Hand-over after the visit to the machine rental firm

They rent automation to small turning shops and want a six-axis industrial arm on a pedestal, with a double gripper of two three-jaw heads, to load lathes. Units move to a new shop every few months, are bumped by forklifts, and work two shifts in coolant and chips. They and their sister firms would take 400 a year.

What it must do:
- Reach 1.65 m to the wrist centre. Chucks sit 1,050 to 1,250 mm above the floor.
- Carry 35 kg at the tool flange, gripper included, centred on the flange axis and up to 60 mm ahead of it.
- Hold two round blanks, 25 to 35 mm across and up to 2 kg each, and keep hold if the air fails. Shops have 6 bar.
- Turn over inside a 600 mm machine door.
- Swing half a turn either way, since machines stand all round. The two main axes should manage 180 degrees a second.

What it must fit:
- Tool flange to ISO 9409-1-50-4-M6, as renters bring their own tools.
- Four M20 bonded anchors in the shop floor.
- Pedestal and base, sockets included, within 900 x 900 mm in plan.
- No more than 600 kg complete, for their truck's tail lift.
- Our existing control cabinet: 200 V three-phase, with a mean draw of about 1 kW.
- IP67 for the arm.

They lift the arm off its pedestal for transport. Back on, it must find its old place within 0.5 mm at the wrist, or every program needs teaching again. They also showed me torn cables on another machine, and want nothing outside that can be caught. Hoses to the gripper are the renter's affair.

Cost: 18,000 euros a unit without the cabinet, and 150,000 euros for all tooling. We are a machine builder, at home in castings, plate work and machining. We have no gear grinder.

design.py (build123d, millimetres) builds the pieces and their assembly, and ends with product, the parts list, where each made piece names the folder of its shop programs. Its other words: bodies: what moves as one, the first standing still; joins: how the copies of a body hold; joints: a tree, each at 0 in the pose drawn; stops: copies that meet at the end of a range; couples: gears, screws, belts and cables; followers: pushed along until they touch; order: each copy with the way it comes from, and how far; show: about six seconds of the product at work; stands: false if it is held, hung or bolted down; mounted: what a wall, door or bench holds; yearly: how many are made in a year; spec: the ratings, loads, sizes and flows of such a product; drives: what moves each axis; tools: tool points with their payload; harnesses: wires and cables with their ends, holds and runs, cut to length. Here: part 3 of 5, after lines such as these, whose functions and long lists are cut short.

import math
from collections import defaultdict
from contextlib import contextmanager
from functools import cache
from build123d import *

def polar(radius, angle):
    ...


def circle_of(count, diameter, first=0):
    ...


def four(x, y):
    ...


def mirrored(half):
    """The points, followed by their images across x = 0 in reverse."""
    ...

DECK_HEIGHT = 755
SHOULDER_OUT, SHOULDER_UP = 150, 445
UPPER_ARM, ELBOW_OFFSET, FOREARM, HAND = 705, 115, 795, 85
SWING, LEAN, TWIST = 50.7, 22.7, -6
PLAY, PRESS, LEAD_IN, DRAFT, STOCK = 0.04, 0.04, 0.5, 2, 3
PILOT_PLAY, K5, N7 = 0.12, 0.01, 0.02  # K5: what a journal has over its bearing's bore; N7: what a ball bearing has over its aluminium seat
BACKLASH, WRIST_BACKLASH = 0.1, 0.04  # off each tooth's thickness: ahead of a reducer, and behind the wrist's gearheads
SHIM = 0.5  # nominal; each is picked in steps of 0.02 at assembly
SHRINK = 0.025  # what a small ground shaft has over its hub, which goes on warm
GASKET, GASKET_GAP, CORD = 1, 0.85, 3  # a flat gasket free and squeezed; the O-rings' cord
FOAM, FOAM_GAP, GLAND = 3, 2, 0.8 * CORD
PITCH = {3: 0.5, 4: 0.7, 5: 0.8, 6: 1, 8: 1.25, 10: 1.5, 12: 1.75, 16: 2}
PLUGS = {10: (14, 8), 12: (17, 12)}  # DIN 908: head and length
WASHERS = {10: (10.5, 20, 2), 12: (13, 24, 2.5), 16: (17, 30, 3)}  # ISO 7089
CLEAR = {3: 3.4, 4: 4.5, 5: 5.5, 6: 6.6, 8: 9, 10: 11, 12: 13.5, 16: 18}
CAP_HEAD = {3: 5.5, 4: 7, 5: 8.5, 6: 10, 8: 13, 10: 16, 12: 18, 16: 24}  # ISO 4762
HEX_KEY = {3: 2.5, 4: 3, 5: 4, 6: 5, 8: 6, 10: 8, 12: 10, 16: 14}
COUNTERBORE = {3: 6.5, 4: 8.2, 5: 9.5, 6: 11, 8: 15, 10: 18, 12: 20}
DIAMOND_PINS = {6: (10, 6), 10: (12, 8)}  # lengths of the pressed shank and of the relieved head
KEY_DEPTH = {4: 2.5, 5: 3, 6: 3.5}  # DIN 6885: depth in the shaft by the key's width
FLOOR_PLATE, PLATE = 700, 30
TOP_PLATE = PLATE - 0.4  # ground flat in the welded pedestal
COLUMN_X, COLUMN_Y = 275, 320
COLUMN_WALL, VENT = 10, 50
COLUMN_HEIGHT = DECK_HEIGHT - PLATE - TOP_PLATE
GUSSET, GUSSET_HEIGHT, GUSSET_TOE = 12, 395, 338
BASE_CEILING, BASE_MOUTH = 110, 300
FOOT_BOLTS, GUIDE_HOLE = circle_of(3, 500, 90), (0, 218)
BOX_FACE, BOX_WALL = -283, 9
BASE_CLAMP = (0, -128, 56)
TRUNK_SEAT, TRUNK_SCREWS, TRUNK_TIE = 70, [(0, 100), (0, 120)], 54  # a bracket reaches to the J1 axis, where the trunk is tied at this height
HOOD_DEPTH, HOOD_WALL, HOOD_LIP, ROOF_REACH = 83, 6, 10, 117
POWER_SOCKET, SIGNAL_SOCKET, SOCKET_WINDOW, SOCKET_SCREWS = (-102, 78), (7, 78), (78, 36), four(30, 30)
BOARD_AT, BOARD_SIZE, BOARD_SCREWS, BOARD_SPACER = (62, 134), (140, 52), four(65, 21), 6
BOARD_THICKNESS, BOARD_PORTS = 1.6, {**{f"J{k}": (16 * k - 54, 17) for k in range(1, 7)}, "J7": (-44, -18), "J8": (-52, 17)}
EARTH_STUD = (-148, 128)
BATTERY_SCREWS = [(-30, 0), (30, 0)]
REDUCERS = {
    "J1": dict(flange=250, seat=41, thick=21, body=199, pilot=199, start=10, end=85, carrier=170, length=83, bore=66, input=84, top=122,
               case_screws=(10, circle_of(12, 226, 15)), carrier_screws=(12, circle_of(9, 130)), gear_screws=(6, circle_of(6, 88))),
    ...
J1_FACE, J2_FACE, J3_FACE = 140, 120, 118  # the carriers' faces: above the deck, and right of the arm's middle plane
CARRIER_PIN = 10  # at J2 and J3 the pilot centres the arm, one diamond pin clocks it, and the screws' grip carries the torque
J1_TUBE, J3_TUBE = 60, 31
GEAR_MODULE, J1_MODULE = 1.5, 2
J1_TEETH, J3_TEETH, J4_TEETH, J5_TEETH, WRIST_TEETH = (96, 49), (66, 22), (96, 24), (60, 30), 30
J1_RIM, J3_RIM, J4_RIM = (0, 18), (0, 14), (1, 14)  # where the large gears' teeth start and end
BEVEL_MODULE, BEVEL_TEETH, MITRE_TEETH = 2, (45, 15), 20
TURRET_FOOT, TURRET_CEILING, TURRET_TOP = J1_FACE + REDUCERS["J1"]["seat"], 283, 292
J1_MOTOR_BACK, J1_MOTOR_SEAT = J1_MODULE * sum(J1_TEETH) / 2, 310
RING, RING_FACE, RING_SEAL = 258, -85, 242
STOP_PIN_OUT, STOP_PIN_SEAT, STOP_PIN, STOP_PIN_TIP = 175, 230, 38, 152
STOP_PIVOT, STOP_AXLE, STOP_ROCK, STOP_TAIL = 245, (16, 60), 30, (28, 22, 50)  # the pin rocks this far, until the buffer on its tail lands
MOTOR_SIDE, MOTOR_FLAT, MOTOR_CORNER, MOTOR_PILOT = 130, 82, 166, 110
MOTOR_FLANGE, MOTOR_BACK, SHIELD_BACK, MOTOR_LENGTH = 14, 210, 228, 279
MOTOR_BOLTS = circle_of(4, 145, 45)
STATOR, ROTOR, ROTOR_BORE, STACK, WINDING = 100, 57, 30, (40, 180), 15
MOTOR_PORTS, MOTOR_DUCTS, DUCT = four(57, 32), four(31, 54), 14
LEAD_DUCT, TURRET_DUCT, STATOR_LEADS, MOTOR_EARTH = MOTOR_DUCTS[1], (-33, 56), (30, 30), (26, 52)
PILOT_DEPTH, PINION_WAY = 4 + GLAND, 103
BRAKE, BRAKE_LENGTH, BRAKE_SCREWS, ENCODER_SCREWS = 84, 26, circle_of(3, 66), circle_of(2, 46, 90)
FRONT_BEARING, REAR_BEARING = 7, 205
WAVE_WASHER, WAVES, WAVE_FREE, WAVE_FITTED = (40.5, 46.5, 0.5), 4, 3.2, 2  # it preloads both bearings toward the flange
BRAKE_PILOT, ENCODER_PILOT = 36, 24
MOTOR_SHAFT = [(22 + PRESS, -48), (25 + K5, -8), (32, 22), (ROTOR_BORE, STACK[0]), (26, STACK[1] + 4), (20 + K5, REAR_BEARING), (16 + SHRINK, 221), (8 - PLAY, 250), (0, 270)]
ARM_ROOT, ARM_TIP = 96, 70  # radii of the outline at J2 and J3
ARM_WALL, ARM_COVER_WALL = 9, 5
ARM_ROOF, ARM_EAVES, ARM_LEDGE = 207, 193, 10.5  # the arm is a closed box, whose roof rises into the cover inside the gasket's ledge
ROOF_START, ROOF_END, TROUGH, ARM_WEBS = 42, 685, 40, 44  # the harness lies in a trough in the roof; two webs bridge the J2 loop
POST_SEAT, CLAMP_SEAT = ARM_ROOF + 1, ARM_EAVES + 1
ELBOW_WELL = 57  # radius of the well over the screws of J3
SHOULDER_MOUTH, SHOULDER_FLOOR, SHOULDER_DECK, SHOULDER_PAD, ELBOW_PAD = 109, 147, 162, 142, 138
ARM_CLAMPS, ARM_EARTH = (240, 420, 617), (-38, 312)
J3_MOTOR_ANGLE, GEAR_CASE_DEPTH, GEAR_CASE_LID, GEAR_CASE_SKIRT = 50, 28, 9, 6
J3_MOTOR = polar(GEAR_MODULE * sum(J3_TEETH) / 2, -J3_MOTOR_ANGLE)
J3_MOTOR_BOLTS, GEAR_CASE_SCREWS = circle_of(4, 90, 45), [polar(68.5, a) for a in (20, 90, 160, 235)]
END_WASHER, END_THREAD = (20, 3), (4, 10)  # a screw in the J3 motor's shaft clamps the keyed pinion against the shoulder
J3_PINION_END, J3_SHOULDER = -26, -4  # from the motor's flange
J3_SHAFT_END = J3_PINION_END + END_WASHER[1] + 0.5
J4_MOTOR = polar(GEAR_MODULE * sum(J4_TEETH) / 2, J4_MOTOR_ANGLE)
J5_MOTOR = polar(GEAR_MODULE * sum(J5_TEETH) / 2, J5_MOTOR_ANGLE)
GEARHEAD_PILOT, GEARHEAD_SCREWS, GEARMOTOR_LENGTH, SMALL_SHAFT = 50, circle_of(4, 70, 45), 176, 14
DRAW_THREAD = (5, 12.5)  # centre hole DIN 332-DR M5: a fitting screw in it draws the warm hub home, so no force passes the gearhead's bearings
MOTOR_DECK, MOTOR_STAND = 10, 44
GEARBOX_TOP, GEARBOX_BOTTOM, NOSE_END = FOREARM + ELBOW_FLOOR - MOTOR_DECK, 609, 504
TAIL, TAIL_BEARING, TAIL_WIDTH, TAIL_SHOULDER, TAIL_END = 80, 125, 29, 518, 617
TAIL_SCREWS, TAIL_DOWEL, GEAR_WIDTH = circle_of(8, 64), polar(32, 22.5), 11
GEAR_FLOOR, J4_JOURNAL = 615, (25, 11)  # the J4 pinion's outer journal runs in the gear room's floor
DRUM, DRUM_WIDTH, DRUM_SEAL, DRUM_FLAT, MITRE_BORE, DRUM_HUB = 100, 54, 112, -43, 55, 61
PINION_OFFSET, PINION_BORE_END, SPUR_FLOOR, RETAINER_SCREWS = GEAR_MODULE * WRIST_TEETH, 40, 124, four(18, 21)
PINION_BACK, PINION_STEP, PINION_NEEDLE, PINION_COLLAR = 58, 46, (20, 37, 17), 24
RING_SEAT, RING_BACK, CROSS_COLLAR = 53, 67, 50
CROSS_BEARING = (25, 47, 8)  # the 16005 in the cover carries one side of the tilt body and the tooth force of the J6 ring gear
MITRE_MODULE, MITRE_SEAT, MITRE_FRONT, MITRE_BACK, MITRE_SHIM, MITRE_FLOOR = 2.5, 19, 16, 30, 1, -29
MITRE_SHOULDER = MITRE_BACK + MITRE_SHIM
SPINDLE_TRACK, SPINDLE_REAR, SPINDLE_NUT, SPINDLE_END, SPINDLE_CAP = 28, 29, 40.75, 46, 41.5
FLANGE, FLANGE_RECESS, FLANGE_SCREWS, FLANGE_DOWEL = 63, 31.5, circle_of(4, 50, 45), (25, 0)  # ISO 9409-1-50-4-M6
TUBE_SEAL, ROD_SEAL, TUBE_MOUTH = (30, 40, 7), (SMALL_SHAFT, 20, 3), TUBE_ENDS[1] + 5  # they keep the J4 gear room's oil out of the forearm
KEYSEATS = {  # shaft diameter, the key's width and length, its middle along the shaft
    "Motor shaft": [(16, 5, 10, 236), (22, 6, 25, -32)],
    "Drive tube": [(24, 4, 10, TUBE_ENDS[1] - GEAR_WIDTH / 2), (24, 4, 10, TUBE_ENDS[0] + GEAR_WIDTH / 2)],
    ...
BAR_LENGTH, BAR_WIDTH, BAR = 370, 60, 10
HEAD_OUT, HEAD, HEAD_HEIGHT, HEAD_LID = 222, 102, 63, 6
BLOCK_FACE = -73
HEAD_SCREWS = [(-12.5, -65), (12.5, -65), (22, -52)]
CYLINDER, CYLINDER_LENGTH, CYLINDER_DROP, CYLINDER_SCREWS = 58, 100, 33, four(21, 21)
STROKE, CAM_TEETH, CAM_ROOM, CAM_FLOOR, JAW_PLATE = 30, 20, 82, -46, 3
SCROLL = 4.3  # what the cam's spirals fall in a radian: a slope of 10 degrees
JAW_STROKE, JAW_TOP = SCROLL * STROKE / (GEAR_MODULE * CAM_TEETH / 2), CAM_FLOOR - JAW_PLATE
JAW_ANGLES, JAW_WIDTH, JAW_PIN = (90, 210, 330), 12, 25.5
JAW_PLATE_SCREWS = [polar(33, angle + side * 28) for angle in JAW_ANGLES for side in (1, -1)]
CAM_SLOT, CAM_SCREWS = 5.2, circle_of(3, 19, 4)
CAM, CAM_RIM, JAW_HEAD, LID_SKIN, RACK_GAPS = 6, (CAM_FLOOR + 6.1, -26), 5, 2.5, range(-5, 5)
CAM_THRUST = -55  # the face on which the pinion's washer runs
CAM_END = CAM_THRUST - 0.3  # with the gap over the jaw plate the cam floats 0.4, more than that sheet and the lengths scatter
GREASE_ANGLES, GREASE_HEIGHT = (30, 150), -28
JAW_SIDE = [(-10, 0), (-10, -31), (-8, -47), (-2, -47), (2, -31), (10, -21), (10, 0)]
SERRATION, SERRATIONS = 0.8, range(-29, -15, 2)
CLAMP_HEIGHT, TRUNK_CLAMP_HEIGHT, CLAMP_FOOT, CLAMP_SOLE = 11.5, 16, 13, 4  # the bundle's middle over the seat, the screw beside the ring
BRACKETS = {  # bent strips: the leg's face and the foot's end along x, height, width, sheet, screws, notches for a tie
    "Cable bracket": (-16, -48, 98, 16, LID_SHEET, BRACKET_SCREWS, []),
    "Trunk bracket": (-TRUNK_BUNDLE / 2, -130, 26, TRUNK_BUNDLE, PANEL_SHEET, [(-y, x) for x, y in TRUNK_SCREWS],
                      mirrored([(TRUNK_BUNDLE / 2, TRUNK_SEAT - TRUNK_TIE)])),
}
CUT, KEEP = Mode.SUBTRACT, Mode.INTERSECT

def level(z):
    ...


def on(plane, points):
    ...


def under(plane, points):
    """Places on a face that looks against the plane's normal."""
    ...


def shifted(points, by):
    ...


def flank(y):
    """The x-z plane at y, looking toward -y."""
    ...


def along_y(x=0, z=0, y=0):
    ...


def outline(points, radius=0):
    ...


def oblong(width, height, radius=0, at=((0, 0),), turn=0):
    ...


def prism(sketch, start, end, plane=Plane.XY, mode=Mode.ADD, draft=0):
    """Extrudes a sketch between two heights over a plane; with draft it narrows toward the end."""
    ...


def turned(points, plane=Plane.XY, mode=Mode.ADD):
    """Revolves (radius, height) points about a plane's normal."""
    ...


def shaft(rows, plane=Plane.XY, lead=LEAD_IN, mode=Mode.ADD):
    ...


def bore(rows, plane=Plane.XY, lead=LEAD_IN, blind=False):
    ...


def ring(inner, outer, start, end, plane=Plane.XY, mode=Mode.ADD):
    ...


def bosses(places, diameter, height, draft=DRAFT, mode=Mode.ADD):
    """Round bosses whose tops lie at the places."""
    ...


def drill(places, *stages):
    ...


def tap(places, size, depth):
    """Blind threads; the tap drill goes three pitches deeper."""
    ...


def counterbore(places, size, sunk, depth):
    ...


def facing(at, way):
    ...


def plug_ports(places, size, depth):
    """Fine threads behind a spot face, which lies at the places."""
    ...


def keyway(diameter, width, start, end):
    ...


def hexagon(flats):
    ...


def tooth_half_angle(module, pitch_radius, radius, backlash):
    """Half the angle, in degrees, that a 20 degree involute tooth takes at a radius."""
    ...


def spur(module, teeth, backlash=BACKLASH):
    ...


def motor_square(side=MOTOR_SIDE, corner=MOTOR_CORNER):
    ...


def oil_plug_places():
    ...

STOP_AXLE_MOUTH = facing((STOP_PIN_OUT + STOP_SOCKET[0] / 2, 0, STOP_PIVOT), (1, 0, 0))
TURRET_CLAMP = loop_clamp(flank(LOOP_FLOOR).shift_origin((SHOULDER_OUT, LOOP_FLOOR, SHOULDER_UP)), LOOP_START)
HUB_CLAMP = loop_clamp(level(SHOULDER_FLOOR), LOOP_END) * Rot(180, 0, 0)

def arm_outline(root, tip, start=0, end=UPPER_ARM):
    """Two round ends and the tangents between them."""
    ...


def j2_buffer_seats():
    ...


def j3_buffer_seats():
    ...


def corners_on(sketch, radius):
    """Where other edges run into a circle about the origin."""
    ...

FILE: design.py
def make_arm_gasket():
    """Closed-cell foam: soft enough for the cover's overhanging ends to squeeze it. It fits round the arm's roof."""
    with BuildSketch() as opening:
        add(arm_outline(ARM_ROOT - ARM_LEDGE, ARM_TIP - ARM_LEDGE))
        split(bisect_by=Plane((0, ROOF_END, 0), z_dir=(0, 1, 0)), keep=Keep.BOTTOM)
        with Locations((0, UPPER_ARM)):
            Circle(ELBOW_WELL)
    with BuildPart() as sheet:
        with BuildSketch():
            add(arm_outline(ARM_ROOT, ARM_TIP))
            add(opening.sketch, mode=CUT)
        extrude(amount=FOAM)
    return sheet.part


# ================================================================ spur gears
# The J1 and J3 gears have their flanks ground after hardening (ISO 1328 grade 5). The wrist's run as hardened, with 0.08 of play a mesh,
# which takes up their run-out and the scatter of their centres.
KEYED_GEARS = {  # module, teeth, width, bore, key, hub diameter and length
    "J1 pinion": (J1_MODULE, J1_TEETH[1], 20, 22, 6, 40, 20),
    "J3 pinion": (GEAR_MODULE, J3_TEETH[1], 18, SMALL_SHAFT, 5, 26, 4),
    "J4 pinion": (GEAR_MODULE, J4_TEETH[1], 16, SMALL_SHAFT, 5, 28, 10),
    "J5 gear": (GEAR_MODULE, J5_TEETH[0], GEAR_WIDTH, 24, 4, 0, 0),
    "Plain gear": (GEAR_MODULE, WRIST_TEETH, GEAR_WIDTH, SMALL_SHAFT, 5, 0, 0),
    "Tube gear": (GEAR_MODULE, WRIST_TEETH, GEAR_WIDTH, 24, 4, 0, 0),
    "Hub gear": (GEAR_MODULE, WRIST_TEETH, GEAR_WIDTH, SMALL_SHAFT, 5, 26, 13),
}


def backlash_of(gear):
    return BACKLASH if gear.startswith(("J1", "J3")) else WRIST_BACKLASH

def keyed_gear(name, journal=0):
    module, teeth, width, hole, key, hub, hub_length = KEYED_GEARS[name]
    with BuildPart() as gear:
        prism(spur(module, teeth, backlash_of(name)), 0, width)
        if journal:
            shaft([(J4_JOURNAL[0] - 2 * K5, -journal), (J4_JOURNAL[0] + 4, -1.5), (0, 1)])
        if hub:
            shaft([(hub, 1), (0, width + hub_length)])
        bore([(hole, -journal), (0, width + hub_length)])
        keyway(hole, key, -journal, width + hub_length)
    return gear.part


def make_j1_pinion():
    return keyed_gear("J1 pinion")


def make_j3_pinion():
    with BuildPart() as pinion:
        add(keyed_gear("J3 pinion"))
        bore([(END_WASHER[0] + 0.5, 0), (0, END_WASHER[1])], blind=True)
    return pinion.part


def make_j4_pinion():
    return keyed_gear("J4 pinion", J4_JOURNAL[1])


def make_j5_gear():
    return keyed_gear("J5 gear")


def make_plain_gear():
    return keyed_gear("Plain gear")


def make_tube_gear():
    return keyed_gear("Tube gear")


def make_hub_gear():
    return keyed_gear("Hub gear")


def make_j1_centre_gear():
    size, screws = REDUCERS["J1"]["gear_screws"]
    with BuildPart() as gear:
        prism(spur(J1_MODULE, J1_TEETH[0]), *J1_RIM)
        bore([(72, 0), (0, J1_RIM[1])])
        counterbore(on(level(J1_RIM[1]), screws), size, 7, J1_RIM[1])
    return gear.part


def make_j3_centre_gear():
    size, screws = REDUCERS["J3"]["gear_screws"]
    with BuildPart() as gear:
        prism(spur(GEAR_MODULE, J3_TEETH[0]), *J3_RIM)
        bore([(40, 0), (0, J3_RIM[1])])
        counterbore(on(level(J3_RIM[1]), screws), size, 5, J3_RIM[1])
    return gear.part


def make_j4_gear():
    with BuildPart() as gear:
        prism(spur(GEAR_MODULE, J4_TEETH[0], WRIST_BACKLASH), *J4_RIM)
        shaft([(47 - K5, -3), (92, 0), (0, 2)], lead=0.3)
        bore([(TUBE_SEAL[1], -3), (0, J4_RIM[1])])
        drill(on(level(J4_RIM[1]), [TAIL_DOWEL]), (6, J4_RIM[1]))
        counterbore(on(level(J4_RIM[1]), TAIL_SCREWS), 6, 6.5, J4_RIM[1])
    return gear.part


# ================================================================ gripper
HEADS = [Rot(0, 0, turn) * Pos(0, HEAD_OUT) for turn in (0, 180)]
CYLINDER_FACE = Plane((0, BLOCK_FACE, -CYLINDER_DROP), (1, 0, 0), (0, -1, 0))
RACK_PITCH_LINE, RACK_BACK, RACK_HEIGHT, RACK_ENDS, RACK_FOOT = -GEAR_MODULE * CAM_TEETH / 2, -25, 12, (-41.5, 22), (7, -32.5)
RACK_FLOOR = -CYLINDER_DROP - RACK_HEIGHT / 2 - 0.05
RACK_GUIDE = facing((RACK_BACK - 0.05, 0, -CYLINDER_DROP), (-1, 0, 0))  # a pin backs the rack opposite the pinion


def make_gripper_bar():
    with BuildPart() as bar:
        prism(oblong(BAR_WIDTH, BAR_LENGTH, 2), 0, BAR)
        shaft([(FLANGE_RECESS - PILOT_PLAY, 1), (0, BAR + 3)])
        drill(on(level(BAR), FLANGE_SCREWS), (CLEAR[6], BAR))
        drill(on(level(BAR), [FLANGE_DOWEL]), (6, BAR))
        for head in HEADS:
            drill(under(head, HEAD_SCREWS), (5, 7), (5 - PITCH[5], 8.6))
    return bar.part


def rack_way():
    return outline([(RACK_BACK - 0.05, -57), (13, -57), (13, -11), (-10, -11), (-10, 42), (RACK_BACK - 0.05, 42)], 5.5)


def jaw_guide():
    return oblong(30.2, 20, 5.2, [(JAW_PIN, 0)])


def jaw_slot():
    return oblong(51, JAW_WIDTH, 3.5, [(33, 0)])


def make_gripper_head():
    with BuildPart() as head:
        with BuildSketch(level(-HEAD_HEIGHT)) as shape:
            Circle(HEAD / 2)
            add(oblong(BAR_WIDTH, -BLOCK_FACE, at=[(0, BLOCK_FACE / 2)]))
            fillet(corners_on(shape, HEAD / 2), 8.5)
        extrude(amount=HEAD_HEIGHT)
        ring(0, HEAD + 0.4, -HEAD_LID, 0, mode=CUT)
        ring(0, CAM_ROOM, JAW_TOP, 0, mode=CUT)
        drill(under(level(-HEAD_HEIGHT), [(0, 0)]), (10, HEAD_HEIGHT), (18, HEAD_HEIGHT + CAM_THRUST))
        prism(rack_way(), RACK_FLOOR, 0, mode=CUT)
        drill([CYLINDER_FACE.location], (12.5, 16.5))
        for angle in JAW_ANGLES:
            spoke = Plane.XY.rotated((0, 0, angle))
            prism(jaw_guide(), JAW_TOP - JAW_HEAD, JAW_TOP, spoke, CUT)
            prism(jaw_slot(), -HEAD_HEIGHT, JAW_TOP - 3, spoke, CUT)
        counterbore(under(level(-HEAD_HEIGHT), HEAD_SCREWS), 5, 19, HEAD_HEIGHT)
        tap(on(CYLINDER_FACE, CYLINDER_SCREWS), 5, 12)
        drill(on(level(JAW_TOP), JAW_PLATE_SCREWS), (3, HEAD_HEIGHT + JAW_TOP))
        drill([RACK_GUIDE * Pos(0, 0, 27)], (8 - 2 * K5, 27))  # reamed under size: the fit alone holds the pin against the rack's thrust
        plug_ports(grease_plug_places(), 10, 12)
    return head.part


def grease_plug_places():
    return [Rot(0, 0, angle) * Pos(HEAD / 2 - 1, 0, GREASE_HEIGHT) * Rot(0, 90, 0) for angle in GREASE_ANGLES]


def make_head_lid():
    with BuildPart() as plate:
        shaft([(CAM_ROOM + 2 * PRESS, -HEAD_LID - 4), (HEAD, -HEAD_LID), (0, 0)])
        drill(under(level(-HEAD_LID - 4), [(0, 0)]), (10, HEAD_LID + 4 - LID_SKIN))
    return plate.part


def make_cam_pinion():
    with BuildPart() as pinion:
        prism(spur(GEAR_MODULE, CAM_TEETH), *CAM_RIM)
        shaft([(10 - PLAY, CAM_END), (14, -28), (10 - PLAY, -HEAD_LID - 4.6), (0, -4)])
        drill(under(level(CAM_RIM[0]), CAM_SCREWS), (3, 14))
        tap(under(level(CAM_END), [(0, 0)]), 5, 10.5)
    return pinion.part


def spiral_slot():
    reach = JAW_STROKE / 2 + 0.2
    with BuildSketch() as slot:
        with BuildLine():
            Spline([polar(JAW_PIN - reach * k / 6, math.degrees(reach * k / 6 / SCROLL)) for k in range(-6, 7)])
            offset(amount=CAM_SLOT / 2, side=Side.BOTH)
        make_face()
    return slot.sketch


def make_cam_disc():
    with BuildPart() as cam:
        ring(10, CAM_ROOM - 4, 0, CAM)
        for angle in JAW_ANGLES:
            prism(spiral_slot(), 0, CAM, Plane.XY.rotated((0, 0, angle)), CUT)
        with Locations(*under(Plane.XY, CAM_SCREWS)):
            CounterSinkHole(CLEAR[3] / 2, 3.4, counter_sink_angle=90)
    return cam.part


def make_jaw_plate():
    """It holds the jaws down, so that they don't bear on the turning cam."""
    with BuildPart() as plate:
        ring(12, CAM_ROOM - 1, 0, JAW_PLATE)
        for angle in JAW_ANGLES:
            prism(oblong(JAW_STROKE + 7, 6, 3, [polar(JAW_PIN, angle)], angle), 0, JAW_PLATE, mode=CUT)
        with Locations(*on(level(JAW_PLATE), JAW_PLATE_SCREWS)):
            CounterSinkHole(CLEAR[3] / 2, 3.4, counter_sink_angle=90)
    return plate.part


def rack_blank():
    """Along y; its foot reaches over to the piston rod's axis."""
    (start, end), tip = RACK_ENDS, RACK_PITCH_LINE + GEAR_MODULE
    with BuildPart() as blank:
        with BuildSketch() as plan:
            add(outline([(RACK_BACK, start), (RACK_FOOT[0], start), RACK_FOOT, (tip, RACK_FOOT[1]), (tip, end), (RACK_BACK, end)]))
            fillet(plan.vertices().sort_by_distance((tip, RACK_FOOT[1], 0))[0], 5.5)
            fillet(plan.vertices().group_by(Axis.X)[0], 5.5)
        extrude(amount=RACK_HEIGHT / 2, both=True)
        drill([flank(start).location], (8, RACK_FOOT[1] - start))
    return blank.part


def make_rack():
    pitch, slope = math.pi * GEAR_MODULE, math.tan(math.radians(20))
    gap = [(RACK_PITCH_LINE + rise, side * (pitch / 4 + BACKLASH / 2 + rise * slope)) for rise, side in
           ((2, -1), (-1.25 * GEAR_MODULE, -1), (-1.25 * GEAR_MODULE, 1), (2, 1))]
    with BuildPart() as rack:
        add(rack_blank())
        for k in RACK_GAPS:
            prism(outline(shifted(gap, (0, k * pitch))), -RACK_HEIGHT, RACK_HEIGHT, mode=CUT)
    return rack.part


def make_jaw():
    """x outward from its pin, z from its top."""
    with BuildPart() as jaw:
        prism(outline(JAW_SIDE), PLAY - JAW_WIDTH / 2, JAW_WIDTH / 2 - PLAY, Plane.XZ)
        prism(oblong(20, 19.6, 3.8), 0.05 - JAW_HEAD, 0)
        face = JAW_SIDE[0][0]
        for z in SERRATIONS:
            prism(outline([(face, z - SERRATION), (face + SERRATION, z), (face, z + SERRATION)]), -JAW_WIDTH, JAW_WIDTH, Plane.XZ, CUT)
        drill([Pos()], (5 - 2 * K5, 9))
    return jaw.part


# ================================================================ bought parts
def screw(standard, size, length):
    with BuildPart() as piece:
        shank = [(0, -length), (size / 2 - 0.4, -length), (size / 2, 0.4 - length)]
        head = {"ISO4762": [(size / 2, 0), (CAP_HEAD[size] / 2, 0), (CAP_HEAD[size] / 2, 0.9 * size), (CAP_HEAD[size] / 2 - 0.1 * size, size), (0, size)],
                "ISO7380": [(size / 2, 0), (0.9 * size, 0), (0.9 * size, 0.1 * size), (0.7 * size, 0.4 * size), (0.42 * size, 0.55 * size), (0, 0.55 * size)],
                "ISO10642": [(size / 2, -0.62 * size), (1.12 * size, 0), (0, 0)]}[standard]
        turned(shank + head)
        prism(hexagon(HEX_KEY[size] * (1 if standard == "ISO4762" else 0.8)), head[-1][1], head[-1][1] - size / 2, mode=CUT)
    return piece.part


def make_set_screw():
    with BuildPart() as piece:
        shaft([(3, -3), (0, 0)], lead=0.3)
        prism(hexagon(1.5), 0, -1.2, mode=CUT)
    return piece.part


def dowel(diameter, length):
    with BuildPart() as pin:
        shaft([(diameter, 0), (0, length)])
    return pin.part


def diamond_pin(diameter):
    """The shank lies under z = 0. The head bears on two lands along y, and leaves its hole room along x."""
    shank, head = DIAMOND_PINS[diameter]
    with BuildPart() as pin:
        shaft([(diameter + 2 * K5, -shank), (diameter - K5, 0), (0, head)], lead=diameter / 10)
        with BuildSketch():
            Circle(diameter)
            add(outline(mirrored([(0, -0.7 * diameter), (0.4 * diameter, 0), (0, 0.7 * diameter)])), mode=CUT)
        extrude(amount=head, mode=CUT)
    return pin.part


def end_washer():
    outside, thickness = END_WASHER
    with BuildPart() as washer:
        shaft([(outside, 0), (0, thickness)], lead=0.3)
        with Locations((0, 0, thickness)):
            CounterSinkHole(CLEAR[4] / 2, 4.5, counter_sink_angle=90)
    return washer.part


def parallel_key(width, length):
    """DIN 6885 A; it lies on x = 0, along z."""
    with BuildPart() as key:
        prism(oblong(width, length, width), 0, width, Plane.YZ)
    return key.part


BEARINGS = {  # bore, outside, width, what it is if not a plain ball bearing, grams
    "6001": (12, 28, 8), "6203": (17, 40, 12), "6204": (20, 47, 14), "6205": (25, 52, 15),
    "16005": (*CROSS_BEARING, "deep groove ball bearing", 60),
    "32016": (TAIL, TAIL_BEARING, TAIL_WIDTH, "taper roller bearing", 1270),
    "32905": (25, 42, 12, "taper roller bearing", 64),
    "30202": (15, 35, SPINDLE_NUT - SPINDLE_REAR, "taper roller bearing", 54),
    "6905": (25, 42, 9, "deep groove ball bearing", 42),
    "6005": (25, 47, 12, "sealed and greased (2RS) ball bearing", 80),
    "NA4904": (*PINION_NEEDLE, "needle roller bearing with inner ring", 75),
    "F3006": (30, MITRE_BORE, CROSS_COLLAR - MITRE_SHOULDER, "flanged double-row angular contact bearing", 165),
}


def bearing_ring(name, outer):
    hole, outside, width = BEARINGS[name][:3]
    middle = hole + 0.32 * (outside - hole)
    with BuildPart() as race:
        if outer:
            shaft([(outside, 0), (0, width)], lead=0.3)
            bore([(outside - 0.25 * (outside - hole), 0), (middle + 0.1, 0.5), (outside - 0.25 * (outside - hole), width - 0.5), (0, width)], lead=0)
            if name.startswith("F"):
                ring(outside - 2, outside + 3.5, 0, 2)
        else:
            ring(hole, middle, 0, width)
        with Locations((0, 0, width / 2)):
            Torus(middle / 2, (outside - hole) / 14 + 0.05 * outer, mode=CUT if outer else Mode.ADD)  # the rolling elements, as one ring
    return race.part


def sleeve(inner, outer, width):
    with BuildPart() as piece:
        ring(inner, outer, 0, width)
    return piece.part


def lip_seal(journal, outside, width):
    """DIN 3760, or a thin section of the same build; the lip runs near its top."""
    inner, outer, rim = journal / 2, outside / 2, min(1.5, width / 3)
    with BuildPart() as seal:
        turned([(inner + 1, 0), (outer, 0), (outer, width), (outer - rim, width), (outer - rim, rim + 0.5), (inner + 1.8, rim + 0.5),
                (inner + 1.2, width - 0.5), (inner, width - 1), (inner, width - 2)])
    return seal.part


def face_seal(inner, outer, width):
    """Its lip runs on a face at its top."""
    with BuildPart() as seal:
        turned([(inner / 2, 0), (outer / 2, 0), (outer / 2, 4), (inner / 2 + 1.8, 4), (outer / 2 - 0.5, width), (outer / 2 - 1.8, width), (inner / 2, 4)])
    return seal.part


def make_wave_washer():
    """As fitted, with its crests 0.2 into the bearing's outer ring and the end shield."""
    inside, outside, thickness = WAVE_WASHER
    swing, steps = (WAVE_FITTED - thickness) / 2 + 0.2, 12
    with BuildPart() as wave:
        for k in range(steps + 1):
            with BuildSketch(Plane.XZ.rotated((0, 0, 360 / WAVES * k / steps))):
                with Locations(((inside + outside) / 4, WAVE_FITTED / 2 + swing * math.sin(math.tau * k / steps))):
                    Rectangle((outside - inside) / 2, thickness)
        loft()
    with BuildPart() as washer:
        with PolarLocations(0, WAVES):
            add(wave.part)
    return washer.part


def make_blanking_plug():
    with BuildPart() as plug:
        shaft([(8.8, -ARM_COVER_WALL), (11, 0), (0, 1)], lead=0.3)
    return plug.part


def o_ring(inside, cord):
    with BuildPart() as seal:
        Torus((inside + cord) / 2, cord / 2)
    return seal.part


JACKING_HOLE = tuple(along_y(SHOULDER_OUT, SHOULDER_UP).to_local_coords((TURRET_CLAMP * Pos(CLAMP_FOOT, 0)).position))[:2]
CARRIER_O_RING = 78


def reducer_balls(spec, grow=0, mode=Mode.ADD):
    """The two rows of the main bearing."""
    with Locations((0, 0, spec["start"] + 12), (0, 0, spec["length"] - 18)):
        Torus(spec["carrier"] / 2 - 1, 5 + grow, mode=mode)


def reducer_case(axis):
    spec = REDUCERS[axis]
    size, screws = spec["case_screws"]
    face = spec["seat"] - spec["thick"]
    with BuildPart() as case:
        shaft([(spec["body"], spec["start"]), (spec["flange"] - 0.6, face), (spec["pilot"] - PILOT_PLAY, spec["seat"]), (0, spec["end"])], lead=0)
        ring(0, spec["carrier"] + 0.1, 0, spec["length"] + 2, mode=CUT)
        ring(0, spec["input"] + 0.1, 0, spec["end"], mode=CUT)
        reducer_balls(spec, 0.1, CUT)
        ring(spec["pilot"] - 2 * GLAND, spec["pilot"], spec["seat"] + 6, spec["seat"] + 10, mode=CUT)
        drill(under(level(face), screws), (CLEAR[size], spec["thick"]))
        if axis != "J1":
            drill(under(level(face), screws), (CAP_HEAD[size] + 1, size))
        if axis == "J2":
            drill(under(level(face), [JACKING_HOLE]), (6, 14))
        if axis == "J3":
            tap(on(level(spec["end"]), GEAR_CASE_SCREWS), 5, 10)
    return case.part


def reducer_crank(spec, grow=0):
    """The input with its two eccentrics, as rows."""
    rows = [(spec["input"], 22 - grow), (spec["input"] + 10, 30 - grow), (spec["input"], 48 + grow)]
    if "gear_screws" in spec:
        size, screws = spec["gear_screws"]
        rows.append((2 * screws[0][0] + 2.4 * size, spec["top"] - 12 - grow))
    return [*((size + grow, z) for size, z in rows), (0, spec["top"])]


def reducer_carrier(axis):
    spec = REDUCERS[axis]
    size, screws = spec["carrier_screws"]
    with BuildPart() as carrier:
        ring(spec["bore"], spec["carrier"] - PLAY, 0, spec["length"])
        reducer_balls(spec)
        if axis == "J1":
            ring(CARRIER_O_RING - 2, CARRIER_O_RING + 2 * CORD, 0, GLAND, mode=CUT)
        shaft(reducer_crank(spec, 0.1), lead=0, mode=CUT)
        tap(under(Plane.XY, screws), size, 21)
        if "pin" in spec:
            drill(on(Rot(180, 0, 0), [spec["pin"]]), (CARRIER_PIN, 13))
    return carrier.part


def reducer_input(axis):
    spec = REDUCERS[axis]
    with BuildPart() as crank:
        shaft(reducer_crank(spec), lead=0)
        if spec["bore"]:
            size, screws = spec["gear_screws"]
            ring(0, spec["bore"] + 6 - PLAY, spec["top"], spec["top"] + 4)
            ring(0, spec["bore"], 0, spec["top"] + 4, mode=CUT)
            drill(on(level(spec["top"]), screws), (size, 11))
        else:
            ring(0, 22 + PRESS + PLAY, spec["top"] - 39, spec["top"], mode=CUT)
            keyway(22, 6, spec["top"] - 39, spec["top"])
    return crank.part


def make_stator():
    with BuildPart() as stator:
        shaft([(STATOR - 6, STACK[0] - WINDING), (STATOR - 0.1, STACK[0]), (STATOR - 6, STACK[1]), (0, STACK[1] + WINDING)], lead=1)
        bore([(ROTOR + 5, STACK[0] - WINDING), (ROTOR + 1.4, STACK[0]), (ROTOR + 5, STACK[1]), (0, STACK[1] + WINDING)], lead=0)
    return stator.part


def make_brake():
    with BuildPart() as brake:
        shaft([(BRAKE_PILOT - PLAY, -3), (BRAKE, 0), (0, BRAKE_LENGTH)])
        bore([(29, -3), (51, 5.8), (29, 9.2), (18, 14.5), (ENCODER_PILOT, BRAKE_LENGTH - 2.5), (0, BRAKE_LENGTH)], lead=0)
        drill(on(level(BRAKE_LENGTH), BRAKE_SCREWS), (CLEAR[4], BRAKE_LENGTH))
        tap(on(level(BRAKE_LENGTH), ENCODER_SCREWS), 3, 8)
        drill(on(level(BRAKE_LENGTH), [STATOR_LEADS]), (14, BRAKE_LENGTH))
        socket(BRAKE_SOCKET, "JST PH 2")
    return brake.part


def make_brake_disc():
    with BuildPart() as lining:
        shaft([(28, 1), (50, 6), (28, 9), (0, 14)], lead=0)
        ring(0, 16, 0, 14, mode=CUT)
        keyway(16, 5, 0, 14)
    return lining.part


ENCODER_SOCKET, BRAKE_SOCKET = Plane((-25, 0, 11), (0, 1, 0), (-1, 0, 0)), Plane((-BRAKE / 2 - 3, 6, 16), (0, 0, 1), (0, 1, 0))
ENCODER_HUB = Plane((0, 0, 4.5), (0, 0, 1), (1, -1, 0)).offset(4 - PLAY / 2)  # where its set screw meets the shaft
PLUG_ROOM = {"JST PH 2": (6.2, 4.9, 4.8), "JST PH 6": (14.2, 4.9, 4.8), "Micro-Fit 2x3": (10.3, 7.3, 6.3), "Mini-Fit 2x3": (14.2, 10, 9.3)}


def socket(mouth, kind):
    width, height, depth = PLUG_ROOM[kind]
    prism(oblong(width + 2, height + 2), -depth - 4, 0, mouth)
    prism(oblong(width, height), -depth, 0, mouth, CUT)


def make_encoder():
    with BuildPart() as encoder:
        shaft([(ENCODER_PILOT - PLAY, -2), (38, 0), (0, 19)])
        prism(oblong(9, 53, 4), 0, 2)
        bore([(15, -2), (30.2, 7.9), (14.1, 10.1), (0, 17)], lead=0)
        ring(0, 4, 0, 20, ENCODER_HUB, CUT)
        drill(on(level(2), ENCODER_SCREWS), (CLEAR[3], 2))
        socket(ENCODER_SOCKET, "JST PH 6")
    return encoder.part


def make_encoder_disc():
    with BuildPart() as code:
        shaft([(14, 1), (30, 8), (14, 10), (0, 16)], lead=0)
        ring(0, 8, 0, 16, mode=CUT)
        ring(0, 3, -1, 4, ENCODER_HUB, CUT)
    return code.part


J3_MOTOR_SOCKETS = {"Mini-Fit 2x3": Plane((-32, 11, 146), (0, 1, 0), (-1, 0, 0)), "JST PH 6": Plane((-32, -9, 146), (0, 1, 0), (-1, 0, 0))}
GEARMOTOR_SOCKETS = {"Micro-Fit 2x3": Plane((0, 10, GEARMOTOR_LENGTH)), "JST PH 6": Plane((0, -10, GEARMOTOR_LENGTH))}


def motor_core(diameter, length, grow=0):
    return [(20 + grow, -3 - grow), (diameter + 4 * grow, 12 - grow), (20 + grow, length + grow), (0, length + 12 + grow)]


def make_j3_motor():
    with BuildPart() as motor:
        ring(0, 70 - PLAY, -3, 0)
        prism(motor_square(80, 104), 0, 132)
        prism(oblong(24, 24, 5, four(38, 38)), 8, 132, mode=CUT)
        shaft([(58, 130), (0, 180)], lead=2)
        drill(on(level(8), J3_MOTOR_BOLTS), (CLEAR[5], 8))
        shaft(motor_core(42, 96, 0.1), lead=0, mode=CUT)
        for kind, mouth in J3_MOTOR_SOCKETS.items():
            socket(mouth, kind)
    return motor.part


def gearmotor():
    with BuildPart() as motor:
        shaft([(GEARHEAD_PILOT - PLAY, -3), (59, 0), (0, 50)])
        for start, end in ((0, 8), (47, 150)):
            prism(motor_square(60, 80), start, end)
        prism(oblong(20, 20, 4.6, four(30, 30)), 8, 150, mode=CUT)
        shaft([(54, 148), (0, GEARMOTOR_LENGTH - 6)], lead=2)
        drill(on(level(8), GEARHEAD_SCREWS), (CLEAR[5], 8))
        shaft(motor_core(40, 36, 0.1), lead=0, mode=CUT)
        for kind, mouth in GEARMOTOR_SOCKETS.items():
            socket(mouth, kind)
    return motor.part


def motor_output(core, length, key_length, fit=SHRINK):
    with BuildPart() as output:
        shaft([(SMALL_SHAFT + fit, -length), *core], lead=0.3)
        prism(oblong(5, key_length, 5, [(0, key_length / 2 + 1 - length)]), 0, SMALL_SHAFT / 2 + 2, Plane.YZ)
    return output.part


def gearhead_output(length, key_length):
    with BuildPart() as output:
        add(motor_output(motor_core(40, 36), length, key_length))
        tap(under(level(-length), [(0, 0)]), *DRAW_THREAD)
    return output.part


def make_j3_motor_rotor():
    """The pinion slides on by hand, so that no press loads the motor's bearings."""
    (collar, _), *core = motor_core(42, 96)
    with BuildPart() as rotor:
        add(motor_output([(collar, J3_SHOULDER), *core], -J3_SHAFT_END, 16, -2 * K5))
        tap(under(level(J3_SHAFT_END), [(0, 0)]), *END_THREAD)
    return rotor.part


def bevel(teeth, mate, face, back, hub, first, module=BEVEL_MODULE):
    """Straight bevel teeth whose cone has its apex at the origin; the first tooth lies at that angle."""
    # The lapped sets are shimmed to a few hundredths of backlash; their flanks are drawn faceted, with 0.3
    cone = math.atan2(teeth, mate)
    slant, virtual = module * teeth / 2 / math.sin(cone), module * teeth / 2 / math.cos(cone)

    def at(rise, scale=1):
        return scale * (virtual + rise * module) * math.cos(cone), scale * (slant * math.cos(cone) - rise * module * math.sin(cone))

    toe, rises = 1 - face / slant, (-1.25, -0.4, 0.25, 0.9)
    rays = [Vector(*polar(at(rise)[0] / at(rise)[1], first + 360 * k / teeth + side * tooth_half_angle(module, virtual, virtual + rise * module, 0.15) / math.cos(cone)), 1)
            for k in range(teeth) for side in (-1, 1) for rise in rises[::-side]]
    with BuildPart() as gear:
        loft([Face(Wire.make_polygon([ray * z for ray in rays])) for z in (at(1.5, toe)[1] - 1, back + 1)], ruled=True)
        turned([(0, at(-1.6, toe)[1]), at(-1.6, toe), at(1.2, toe), at(1.2), at(-2), (hub / 2, at(-2)[1] + 0.5), (hub / 2, back), (0, back)], mode=KEEP)
    return gear.part


def make_ring_gear():
    with BuildPart() as gear:
        seat, back = RING_SEAT - PINION_OFFSET, RING_BACK - PINION_OFFSET
        add(bevel(*BEVEL_TEETH, 14, back - 0.5, 86, 2))
        shaft([(44, seat), (33, back - 1), (0, back)], lead=0)
        ring(0, 30, seat, back, mode=CUT)
        keyway(30, 6, seat, back)
    return gear.part


def make_bevel_pinion():
    with BuildPart() as gear:
        add(bevel(*BEVEL_TEETH[::-1], 14, PINION_BACK, 22, 6))
        ring(0, 27, PINION_STEP + 0.5, PINION_BACK)
        bore([(17, PINION_BACK), (12, PINION_STEP - 0.3), (0, 20)], blind=True)
        keyway(17, 5, PINION_STEP + 1, PINION_BACK)
    return gear.part


def make_mitre_gear():
    with BuildPart() as gear:
        add(bevel(MITRE_TEETH, MITRE_TEETH, 12, MITRE_BACK, 32, 4.5, MITRE_MODULE))
        ring(0, 28, MITRE_FRONT, MITRE_BACK)
        bore([(MITRE_SEAT, MITRE_FRONT), (0, MITRE_BACK)])
        keyway(MITRE_SEAT, 6, MITRE_FRONT, MITRE_BACK)
    return gear.part


AIR_PORTS = under(Plane.YZ.offset(-CYLINDER / 2 - 18), [(0, 62), (0, 86)])


def make_air_cylinder():
    with BuildPart() as barrel:
        prism(motor_square(CYLINDER, 72), 0, CYLINDER_LENGTH)
        for turn in range(0, 360, 90):
            prism(oblong(4, 8, at=[(-13, CYLINDER / 2), (13, CYLINDER / 2)]), 0, CYLINDER_LENGTH, Plane.XY.rotated((0, 0, turn)), CUT)  # switch grooves
        bore([(12.1, 0), (40.1, 35 - STROKE / 2), (0, 55 + STROKE / 2)], lead=0)
        counterbore(on(level(CYLINDER_LENGTH), CYLINDER_SCREWS), 5, 10, CYLINDER_LENGTH)
        bosses(AIR_PORTS, 17, 19, 1)  # push-in throttle valves
        prism(oblong(19, 44, 3, [(0, 74)]), -CYLINDER / 2, -CYLINDER / 2 - 11, Plane.YZ)  # two check valves, each opened by the other port's air
        drill(AIR_PORTS, (6, 14), (4, 22))
    return barrel.part


def make_piston():
    end = BLOCK_FACE - RACK_ENDS[0]
    with BuildPart() as piston:
        shaft([(8, end - 8.5), (12, end), (40, 35), (0, 55)], lead=0)
    return piston.part


def make_panel_socket():
    with BuildPart() as housing:
        prism(oblong(102, 54, 9), 0, 5)
        prism(oblong(11, 16, 5, [(x, math.copysign(27, y)) for x, y in SOCKET_SCREWS]), 0, 4)
        prism(oblong(96, 46, 7), 5, 27, draft=3)
        prism(oblong(10, 54, 2, [(-30, 0), (30, 0)]), 12, 24)  # the cap's latches
        prism(oblong(SOCKET_WINDOW[0] - 2, SOCKET_WINDOW[1] - 2, 6), -HOOD_WALL - 4, 0)
        drill(on(level(27), SOCKET_SCREWS), (COUNTERBORE[4], 23), (CLEAR[4], 27))
    return housing.part


BATTERY_SOCKET = Plane((4, 0, 59), (0, 1, 0), (1, 0, 0))


def make_battery_pack():
    with BuildPart() as pack:
        prism(oblong(48, 19, 8), 0, 56)
        prism(oblong(70, 12, 4), 0, 3)
        socket(BATTERY_SOCKET, "JST PH 2")
        drill(on(level(3), BATTERY_SCREWS), (CLEAR[3], 3))
    return pack.part


def make_measurement_board():
    with BuildPart() as board:
        prism(oblong(*BOARD_SIZE), 0, BOARD_THICKNESS)
        drill(on(level(BOARD_THICKNESS), BOARD_SCREWS), (3.2, BOARD_THICKNESS))
    return board.part


def cable_clamp(bundle, height):
    """The ring's upper half is hinged: the clamp is screwed down open, and snapped shut over the bundle."""
    ring_at = Plane.YZ.shift_origin((0, 0, height))
    with BuildPart() as clamp:
        prism(oblong(27, 16, 2, [(8.5, 0)]), 0, CLAMP_SOLE)
        prism(oblong(10, 10), 2, height)
        ring(0, bundle + 4, -5, 5, ring_at)
        ring(0, bundle, -5, 5, ring_at, CUT)
        prism(oblong(4, 0.3, at=[(bundle / 2 + 1, 0)]), -5, 5, ring_at, CUT)  # its catch is drawn as a plain joint
        with Locations((CLAMP_FOOT, 0, CLAMP_SOLE)):
            CounterSinkHole(CLEAR[6] / 2, 6.75, CLAMP_SOLE, 90)
    return clamp.part


def screw_plug(size):
    head, length = PLUGS[size]
    with BuildPart() as plug:
        shaft([(size, -length), (head, 0), (0, 3)])
        prism(hexagon(size / 2), 3, -2, mode=CUT)
    return plug.part


def end_cap(diameter, width):
    with BuildPart() as cap:
        shaft([(diameter, 0), (0, width)])
        ring(0, diameter - 5, 2, width, mode=CUT)
    return cap.part


def buffer(diameter, height, stud):
    with BuildPart() as pad:
        shaft([(stud, -1.5 * stud), (diameter, 0), (0, height)])
    return pad.part


def make_lock_nut():
    """DIN 981 KM 2."""
    with BuildPart() as nut:
        shaft([(21, 0), (25, 1), (0, 5)], lead=0)
        ring(0, 15, 0, 5, mode=CUT)
        prism(oblong(4, 4, at=circle_of(4, 25)), 0, 5, mode=CUT)
    return nut.part


# ================================================================ where everything sits, in the order of assembly
DECK = Pos(0, 0, DECK_HEIGHT)
TURRET = DECK * Rot(0, 0, 90 + SWING)
SHOULDER = TURRET * Pos(SHOULDER_OUT, 0, SHOULDER_UP)
ROCKER = TURRET * Pos(STOP_PIN_OUT, 0, STOP_PIVOT)
ARM = SHOULDER * Rot(0, LEAN, 0) * Plane.XZ.location
ELBOW = SHOULDER * Rot(0, LEAN, 0) * Pos(0, 0, UPPER_ARM) * Rot(0, -LEAN, 0)
GEARBOX = ELBOW * Pos(ELBOW_OFFSET, 0, -FOREARM)
WRIST = GEARBOX * Rot(0, 0, -90 - SWING)
TILT = WRIST * Plane((0, 0, 0), (-1, 0, 0), (0, 1, 0)).location
CROSS = WRIST * along_y().location
SPINDLE = WRIST * Rot(0, 0, TWIST)
CROSS_SHAFT = CROSS * Rot(0, 0, 48)  # both of its gears are in mesh
TOOL = SPINDLE * Pos(0, 0, -HAND - BAR)
PANEL = DECK * flank(BOX_FACE).location
HOOD = PANEL * Pos(0, 0, GASKET_GAP)
BOARD = PANEL * Pos(*BOARD_AT, BOARD_SPACER)
BIG_MOTORS = {"J1": TURRET * Pos(-J1_MOTOR_BACK, 0, J1_MOTOR_SEAT) * Rot(0, 0, -90), "J2": SHOULDER * along_y().location}
REDUCER_AT = {"J1": TURRET * Pos(0, 0, J1_FACE), "J2": SHOULDER * along_y(y=-J2_FACE).location, "J3": ELBOW * along_y(y=-J3_FACE).location}
GEAR_CASE = REDUCER_AT["J3"] * Pos(0, 0, REDUCERS["J3"]["end"])
SMALL_MOTORS = {"J3": GEAR_CASE * Pos(*J3_MOTOR, GEAR_CASE_DEPTH), "J4": GEARBOX * Pos(*J4_MOTOR, GEARBOX_TOP + MOTOR_DECK),
                "J5": GEARBOX * Pos(*J5_MOTOR, GEARBOX_TOP + MOTOR_DECK), "J6": GEARBOX * Pos(0, 0, GEARBOX_TOP + MOTOR_DECK + MOTOR_STAND)}
CLAMPS = {"base": DECK * Pos(*BASE_CLAMP) * Rot(180, 0, 0) * Rot(0, 0, -90), "ring": TURRET * TURRET_CLAMP, "hub": ARM * HUB_CLAMP,
          **{f"arm{k}": ARM * Pos(0, y, CLAMP_SEAT) * Rot(0, 0, -90) for k, y in enumerate(ARM_CLAMPS, 1)}}
FLIP = Rot(180, 0, 0)
X, Y, Z = Vector(1, 0, 0), Vector(0, 1, 0), Vector(0, 0, 1)

PLACES, BODIES, STANDARD, JOINS, OPEN_GROUPS = defaultdict(list), defaultdict(list), {}, [], [[]]


def point(frame, *at):
    return [round(v, 4) for v in (frame * Pos(*at)).position]


def heading(frame, way):
    return [round(v, 7) for v in (frame * Pos(Vector(way))).position - frame.position]

def copy_of(piece, body, place):
    PLACES[piece].append(place)
    BODIES[body].append(f"{piece}-{len(PLACES[piece])}")
    return BODIES[body][-1]


def step(names, frame, way, travel):
    OPEN_GROUPS[-1].append({"put": names, "from": heading(frame, way), "travel": travel})


def put(piece, body, place, way=Z, travel=150, **joined):
    """One copy, which comes from the way given in its own frame; press=, glue= or weld= name what it is joined to."""
    name = copy_of(piece, body, place)
    step([name], place, way, travel)
    for kind, others in joined.items():
        JOINS.extend([name, other, kind] for other in ([others] if isinstance(others, str) else others))
    return name


def put_unit(parts, way=Z, travel=150):
    """The (piece, body, place) parts of one bought unit."""
    names = [copy_of(*part) for part in parts]
    step(names, parts[0][2], way, travel)
    return names


@contextmanager
def group(name, frame, way, travel=200):
    OPEN_GROUPS.append([])
    yield
    built = OPEN_GROUPS.pop()
    OPEN_GROUPS[-1].append({"group": name, "steps": built})
    step([f"@{name}"], frame, way, travel)


def put_screws(size, length, body, places, kind="Screw", singly=False):
    piece = f"{kind} M{size}x{length}"
    STANDARD[piece] = {"bought": f"{SCREW_STANDARDS[kind]} M{size}x{length}", "finish": "blackened steel"}
    names = [copy_of(piece, body, place) for place in places]
    for together in [[name] for name in names] if singly else [names]:
        step(together, places[0], Z, length + 10)


# Screws are set with thread locker, and metal joints that have no gasket or O-ring with flange sealant
SCREW_STANDARDS = {"Screw": "ISO4762", "Earth screw": "ISO4762", "Button screw": "ISO7380", "Sunk screw": "ISO10642"}


def put_dowel(diameter, length, body, place, pressed_in, way=Z):
    STANDARD[f"Dowel {diameter}x{length}"] = {"bought": f"ISO2338 {diameter}x{length}"}
    return put(f"Dowel {diameter}x{length}", body, place, way, max(30, length + 10), press=pressed_in)


def put_shim(inner, outer, body, place, way=Z, thickness=SHIM):
    piece = f"Shim {inner}x{outer}"
    STANDARD[piece] = {"bought": f"shim ring DIN 988 {inner} x {outer} x {thickness}", "material": "spring steel", "finish": "steel"}
    put(piece, body, place, way)


def put_diamond_pin(diameter, body, face, at, centre, pressed_in, way=Z):
    """Its lands lie across the line to the pilot or dowel at centre."""
    piece = f"Diamond pin {diameter}"
    STANDARD[piece] = {"bought": f"hardened diamond locating pin {diameter} x {sum(DIAMOND_PINS[diameter])}, shank p6, head g6",
                       "material": "bearing steel 100Cr6", "finish": "steel"}
    put(piece, body, face * Plane(at, Vector(at) - Vector(centre), way).location, travel=30, press=pressed_in)


def put_pin_pair(body, face, places, pressed_in):
    """A round dowel places the mating piece, and a diamond pin clocks it."""
    round_pin, relieved_pin = places
    put_dowel(6, 16, body, face * Pos(*round_pin, -10), pressed_in)
    put_diamond_pin(6, body, face, relieved_pin, round_pin, pressed_in)


def put_on_washers(size, length, body, seat, screws, singly=False):
    STANDARD[f"Washer M{size}"] = {"bought": f"ISO7089 M{size}", "finish": "blackened steel"}
    names = [copy_of(f"Washer M{size}", body, place) for place in on(seat, screws)]
    for together in [[name] for name in names] if singly else [names]:
        step(together, seat, Z, 60)
    put_screws(size, length, body, on(seat * Pos(0, 0, WASHERS[size][2]), screws), singly=singly)


def put_carrier_screws(axis, length, seat):
    """Hardened washers spread their preload over the aluminium."""
    size, screws = REDUCERS[axis]["carrier_screws"]
    put_on_washers(size, length, "upper arm", seat, screws)


def put_key(seat, which, body, place, lowered=0):
    """lowered: how far it first comes along the shaft, where a wall stands beside its seat."""
    diameter, width, length, middle = KEYSEATS[seat.rsplit("-")[0]][which]
    piece = f"Key {width}x{length}"
    STANDARD[piece] = {"bought": f"parallel key DIN 6885 A {width} x {width} x {length}", "material": "steel C45", "finish": "steel"}
    name = copy_of(piece, body, place * Pos(diameter / 2 - KEY_DEPTH[width], 0, middle))
    OPEN_GROUPS[-1].append({"put": [name], "path": [heading(place, way) for way in ([X * 6, Z * lowered] if lowered else [X * 100])]})
    JOINS.append([name, seat, "press"])


def put_bearing(name, place, way, inner, outer, travel=150):
    """inner and outer: the ring's body, and the copy that it is pressed on or in; a ring with none slides into its seat."""
    # An outer ring that is held from both sides has a transition fit, drawn size on size
    hole, outside, width, *special = BEARINGS[name]
    bought = {"bought": f"{special[0]} {name} {hole} x {outside} x {width}", "material": "bearing steel 100Cr6"} if special else {"bought": f"BEARING {name}"}
    for side, share in (("inner", 0.35), ("outer", 0.65)):
        STANDARD[f"Bearing {name} {side}"] = {**bought, "finish": "steel", **({"grams": round(special[1] * share)} if special else {})}
    rings = put_unit([(f"Bearing {name} inner", inner[0], place), (f"Bearing {name} outer", outer[0], place)], way, travel)
    JOINS.extend([race, seat, "press"] for race, (_, seat) in zip(rings, (inner, outer)) if seat)


def put_seal(journal, outside, width, body, place, way, seat):
    piece = f"Lip seal {journal}x{outside}"
    kind = "DIN 3760" if width >= 7 else "of thin section"
    STANDARD[piece] = {"bought": f"shaft seal {kind} {journal} x {outside} x {width} FKM", "material": "rubber FKM", "finish": "black rubber"}
    put(piece, body, place, way, press=seat)


def put_o_ring(inside, body, place):
    piece = f"O ring {inside}x{CORD}"
    STANDARD[piece] = {"bought": f"O-ring {inside} x {CORD} NBR 70", "material": "rubber NBR", "finish": "black rubber"}
    put(piece, body, place)


def put_cover(piece, gasket, body, face, travel=150, gap=GASKET_GAP):
    """A cover on its gasket; gives the cover's place."""
    put(gasket, body, face, travel=travel)
    put(piece, body, face * Pos(0, 0, gap), travel=travel)
    return face * Pos(0, 0, gap)


def put_clamp(where, body):
    put("Trunk clamp" if where == "base" else "Cable clamp", body, CLAMPS[where])
    put_screws(6, 16, body, [CLAMPS[where] * Pos(CLAMP_FOOT, 0, CLAMP_SOLE)], "Sunk screw")


def put_bracket(place, piece="Cable bracket", body="elbow"):
    *_, sheet, screws, _ = BRACKETS[piece]
    put(piece, body, place)
    put_screws(5, 10, body, on(place * Pos(0, 0, sheet), screws))


def meshed(teeth, toward, turn):
    """How a pinion that lies toward that angle from a gear is turned, if the gear is turned by turn."""
    return toward + 180 + 180 / teeth[1] - (turn - toward) * teeth[0] / teeth[1]


def put_reducer(axis, housing, output, turn):
    spec, place, crank = REDUCERS[axis], REDUCER_AT[axis], "J2 rotor" if axis == "J2" else f"{axis} input"
    with group(f"{axis} reducer", place, -Z):
        put_unit([(f"{axis} reducer case", housing, place), (f"{axis} reducer carrier", output, place * Rot(0, 0, turn)), (f"{axis} reducer input", crank, place)])
        put_o_ring(spec["pilot"] - 5, housing, place * Pos(0, 0, spec["seat"] + 8))
        if "gear_screws" in spec:
            size, screws = spec["gear_screws"]
            put(f"{axis} centre gear", crank, place * Pos(0, 0, spec["top"]))
            grip, length = {"J1": (11, 20), "J3": (9, 16)}[axis]
            put_screws(size, length, crank, on(place * Pos(0, 0, spec["top"] + grip), screws))
    size, screws = spec["case_screws"]
    grip, length = {"J1": (21, 35), "J2": (10, 20), "J3": (11, 25)}[axis]
    put_screws(size, length, housing, under(place * Pos(0, 0, spec["seat"] - grip), screws))


def put_big_motor(axis, turn):
    place, rotor, number = BIG_MOTORS[axis], f"{axis} rotor", axis[1]
    spun = place * Rot(0, 0, turn)
    put_o_ring(MOTOR_PILOT - 2 * CORD, "turret", place * Pos(0, 0, GLAND / 2 - PILOT_DEPTH))
    with group(f"{axis} motor", place, Z):
        flange = put("Motor flange", "turret", place)
        put_seal(25, 40, 7, "turret", place * Pos(0, 0, 3) * FLIP, Z, flange)
        with group(f"{axis} stator", place, Z):
            put("Stator", "turret", place, travel=200, glue=put("Motor housing", "turret", place))
        put_screws(5, 20, "turret", under(place * Pos(0, 0, 6), MOTOR_PORTS))
        with group(f"{axis} shaft", place, Z, 280):
            spindle = put("Motor shaft", rotor, spun)
            put("Rotor", rotor, spun * Pos(0, 0, STACK[0]), travel=230, glue=spindle)
            put_bearing("6205", place * Pos(0, 0, FRONT_BEARING), -Z, (rotor, spindle), ("turret", flange))
            put_bearing("6204", place * Pos(0, 0, REAR_BEARING), Z, (rotor, spindle), ("turret", None))
        put("Wave washer", "turret", place * Pos(0, 0, REAR_BEARING + 14))
        put("End shield", "turret", place)
        put_screws(4, 8, "turret", [place * Pos(*MOTOR_EARTH, SHIELD_BACK + 0.8)], "Earth screw")
        put_screws(5, 25, "turret", on(place * Pos(0, 0, SHIELD_BACK - 6), MOTOR_PORTS))
        put_key(spindle, 0, rotor, spun)
        put_key(spindle, 1, rotor, spun)
        brake, encoder = Pos(0, 0, SHIELD_BACK), Pos(0, 0, SHIELD_BACK + BRAKE_LENGTH)
        put_unit([("Brake", "turret", place * brake), ("Brake disc", rotor, spun * brake)])
        put_screws(4, 35, "turret", on(place * encoder, BRAKE_SCREWS))
        put_unit([("Encoder", "turret", place * encoder), ("Encoder disc", rotor, place * encoder)])
        put("Set screw", rotor, place * encoder * ENCODER_HUB.offset(3).location, travel=30)
        put_screws(3, 8, "turret", on(place * encoder * Pos(0, 0, 2), ENCODER_SCREWS))
        JOINS.append([f"Brake disc-{number}", spindle, "press"])
        if axis == "J1":
            put("J1 pinion", rotor, spun * Pos(0, 0, MOTOR_SHAFT[0][1]), -Z, press=spindle)
    put_screws(8, 25, "turret", on(place * Pos(0, 0, MOTOR_FLANGE), MOTOR_BOLTS))


def build_pedestal():
    floor, walls = put("Floor plate", "ground", Pos()), []
    sides = [(0, COLUMN_Y), (180, COLUMN_Y), (90, COLUMN_X), (270, COLUMN_X)]
    for turn, across in sides:
        place = Rot(0, 0, turn) * Pos(0, COLUMN_WALL - across / 2, PLATE + COLUMN_HEIGHT / 2) * Rot(90, 0, 0)
        walls.append(put("Column side" if turn % 180 else "Column face", "ground", place, weld=[floor, *walls[:2 if turn % 180 else 0]]))
    for (turn, across), wall in zip(sides, walls):
        place = Rot(0, 0, turn - 90) * Pos(across / 2, GUSSET / 2, PLATE) * Rot(90, 0, 0)
        put("Side gusset" if turn % 180 else "End gusset", "ground", place, X, weld=[floor, wall])
    top = put("Top plate", "ground", DECK * Pos(0, 0, -TOP_PLATE), weld=walls)
    put("Upper gusset", "ground", Rot(0, 0, -90) * Pos(COLUMN_Y / 2, -GUSSET / 2, DECK_HEIGHT - TOP_PLATE) * Rot(-90, 0, 0), X, weld=[top, walls[0]])
    for place in on(DECK, FOOT_BOLTS[1:]):
        put("Guide sleeve", "ground", place, press=top)


def build_base_and_turret():
    base = put("Base", "ground", DECK)
    put_o_ring(CARRIER_O_RING, "ground", DECK * Pos(0, 0, J1_FACE + GLAND / 2))
    with group("turret", DECK, Z):
        turret = put("Turret", "turret", TURRET)
        put_seal(J1_TUBE - 2, 72, 7, "turret", TURRET * Pos(0, 0, TURRET_TOP - 2) * FLIP, Z, turret)
        put_reducer("J1", "turret", "ground", -90 - SWING)
        with group("stop pin", TURRET, -Z):
            pin = put("Stop pin", "stop pin", ROCKER)
            put("J1 buffer", "stop pin", ROCKER * Pos(0, 0, STOP_TAIL[1]), press=pin)
            for side in (1, -1):
                put_shim(STOP_AXLE[0], 22, "stop pin", ROCKER * facing(X * side * STOP_PIN / 2, X * side), thickness=1.2)
        put_dowel(*STOP_AXLE, "turret", TURRET * STOP_AXLE_MOUTH * Pos(0, 0, -STOP_AXLE[1]), turret)
        for place in oil_plug_places():
            put("Oil plug", "turret", TURRET * place, travel=30)
    put_screws(12, 45, "ground", under(DECK * Pos(0, 0, BASE_CEILING + 2), REDUCERS["J1"]["carrier_screws"][1]))
    put("J1 cable tube", "ground", DECK, -Z, 320, press=base)
    put_clamp("base", "ground")
    put_bracket(DECK * Pos(0, 0, TRUNK_SEAT) * Rot(0, 0, -90) * FLIP, "Trunk bracket", "ground")
    put_reducer("J2", "turret", "upper arm", LEAN)
    put_clamp("ring", "turret")
    put("Shoulder seal", "turret", SHOULDER * flank(RING_FACE + 4).location, press=turret)
    put_big_motor("J1", meshed(J1_TEETH, 180, 0) + 90)
    put_big_motor("J2", 0)
    step([copy_of("Board spacer", "ground", place) for place in on(PANEL * Pos(*BOARD_AT), BOARD_SCREWS)], PANEL, Z, 30)
    put("Measurement board", "ground", BOARD)
    put_screws(3, 16, "ground", on(BOARD * Pos(0, 0, BOARD_THICKNESS), BOARD_SCREWS))
    put_screws(5, 10, "ground", [PANEL * Pos(*EARTH_STUD, 0.8)], "Earth screw")


def build_upper_arm():
    with group("upper arm", ARM, Z):
        arm = put("Upper arm", "upper arm", ARM)
        for axis, face in (("J2", Pos(0, 0, J2_FACE)), ("J3", Pos(0, UPPER_ARM, J3_FACE))):  # the anvil stands in the well behind each hub
            put_diamond_pin(CARRIER_PIN, "upper arm", ARM * face, REDUCERS[axis]["pin"], (0, 0), arm, -Z)
        for piece, seats in (("J2 buffer", j2_buffer_seats()), ("J3 buffer", j3_buffer_seats())):
            for seat in seats:
                put(piece, "upper arm", ARM * seat, travel=20)
        for where in ("hub", "arm1", "arm2", "arm3"):
            put_clamp(where, "upper arm")
        put_screws(5, 10, "upper arm", [ARM * Pos(*ARM_EARTH, POST_SEAT + 0.8)], "Earth screw")
    put_carrier_screws("J2", 40, ARM * Pos(0, 0, SHOULDER_PAD - 1))
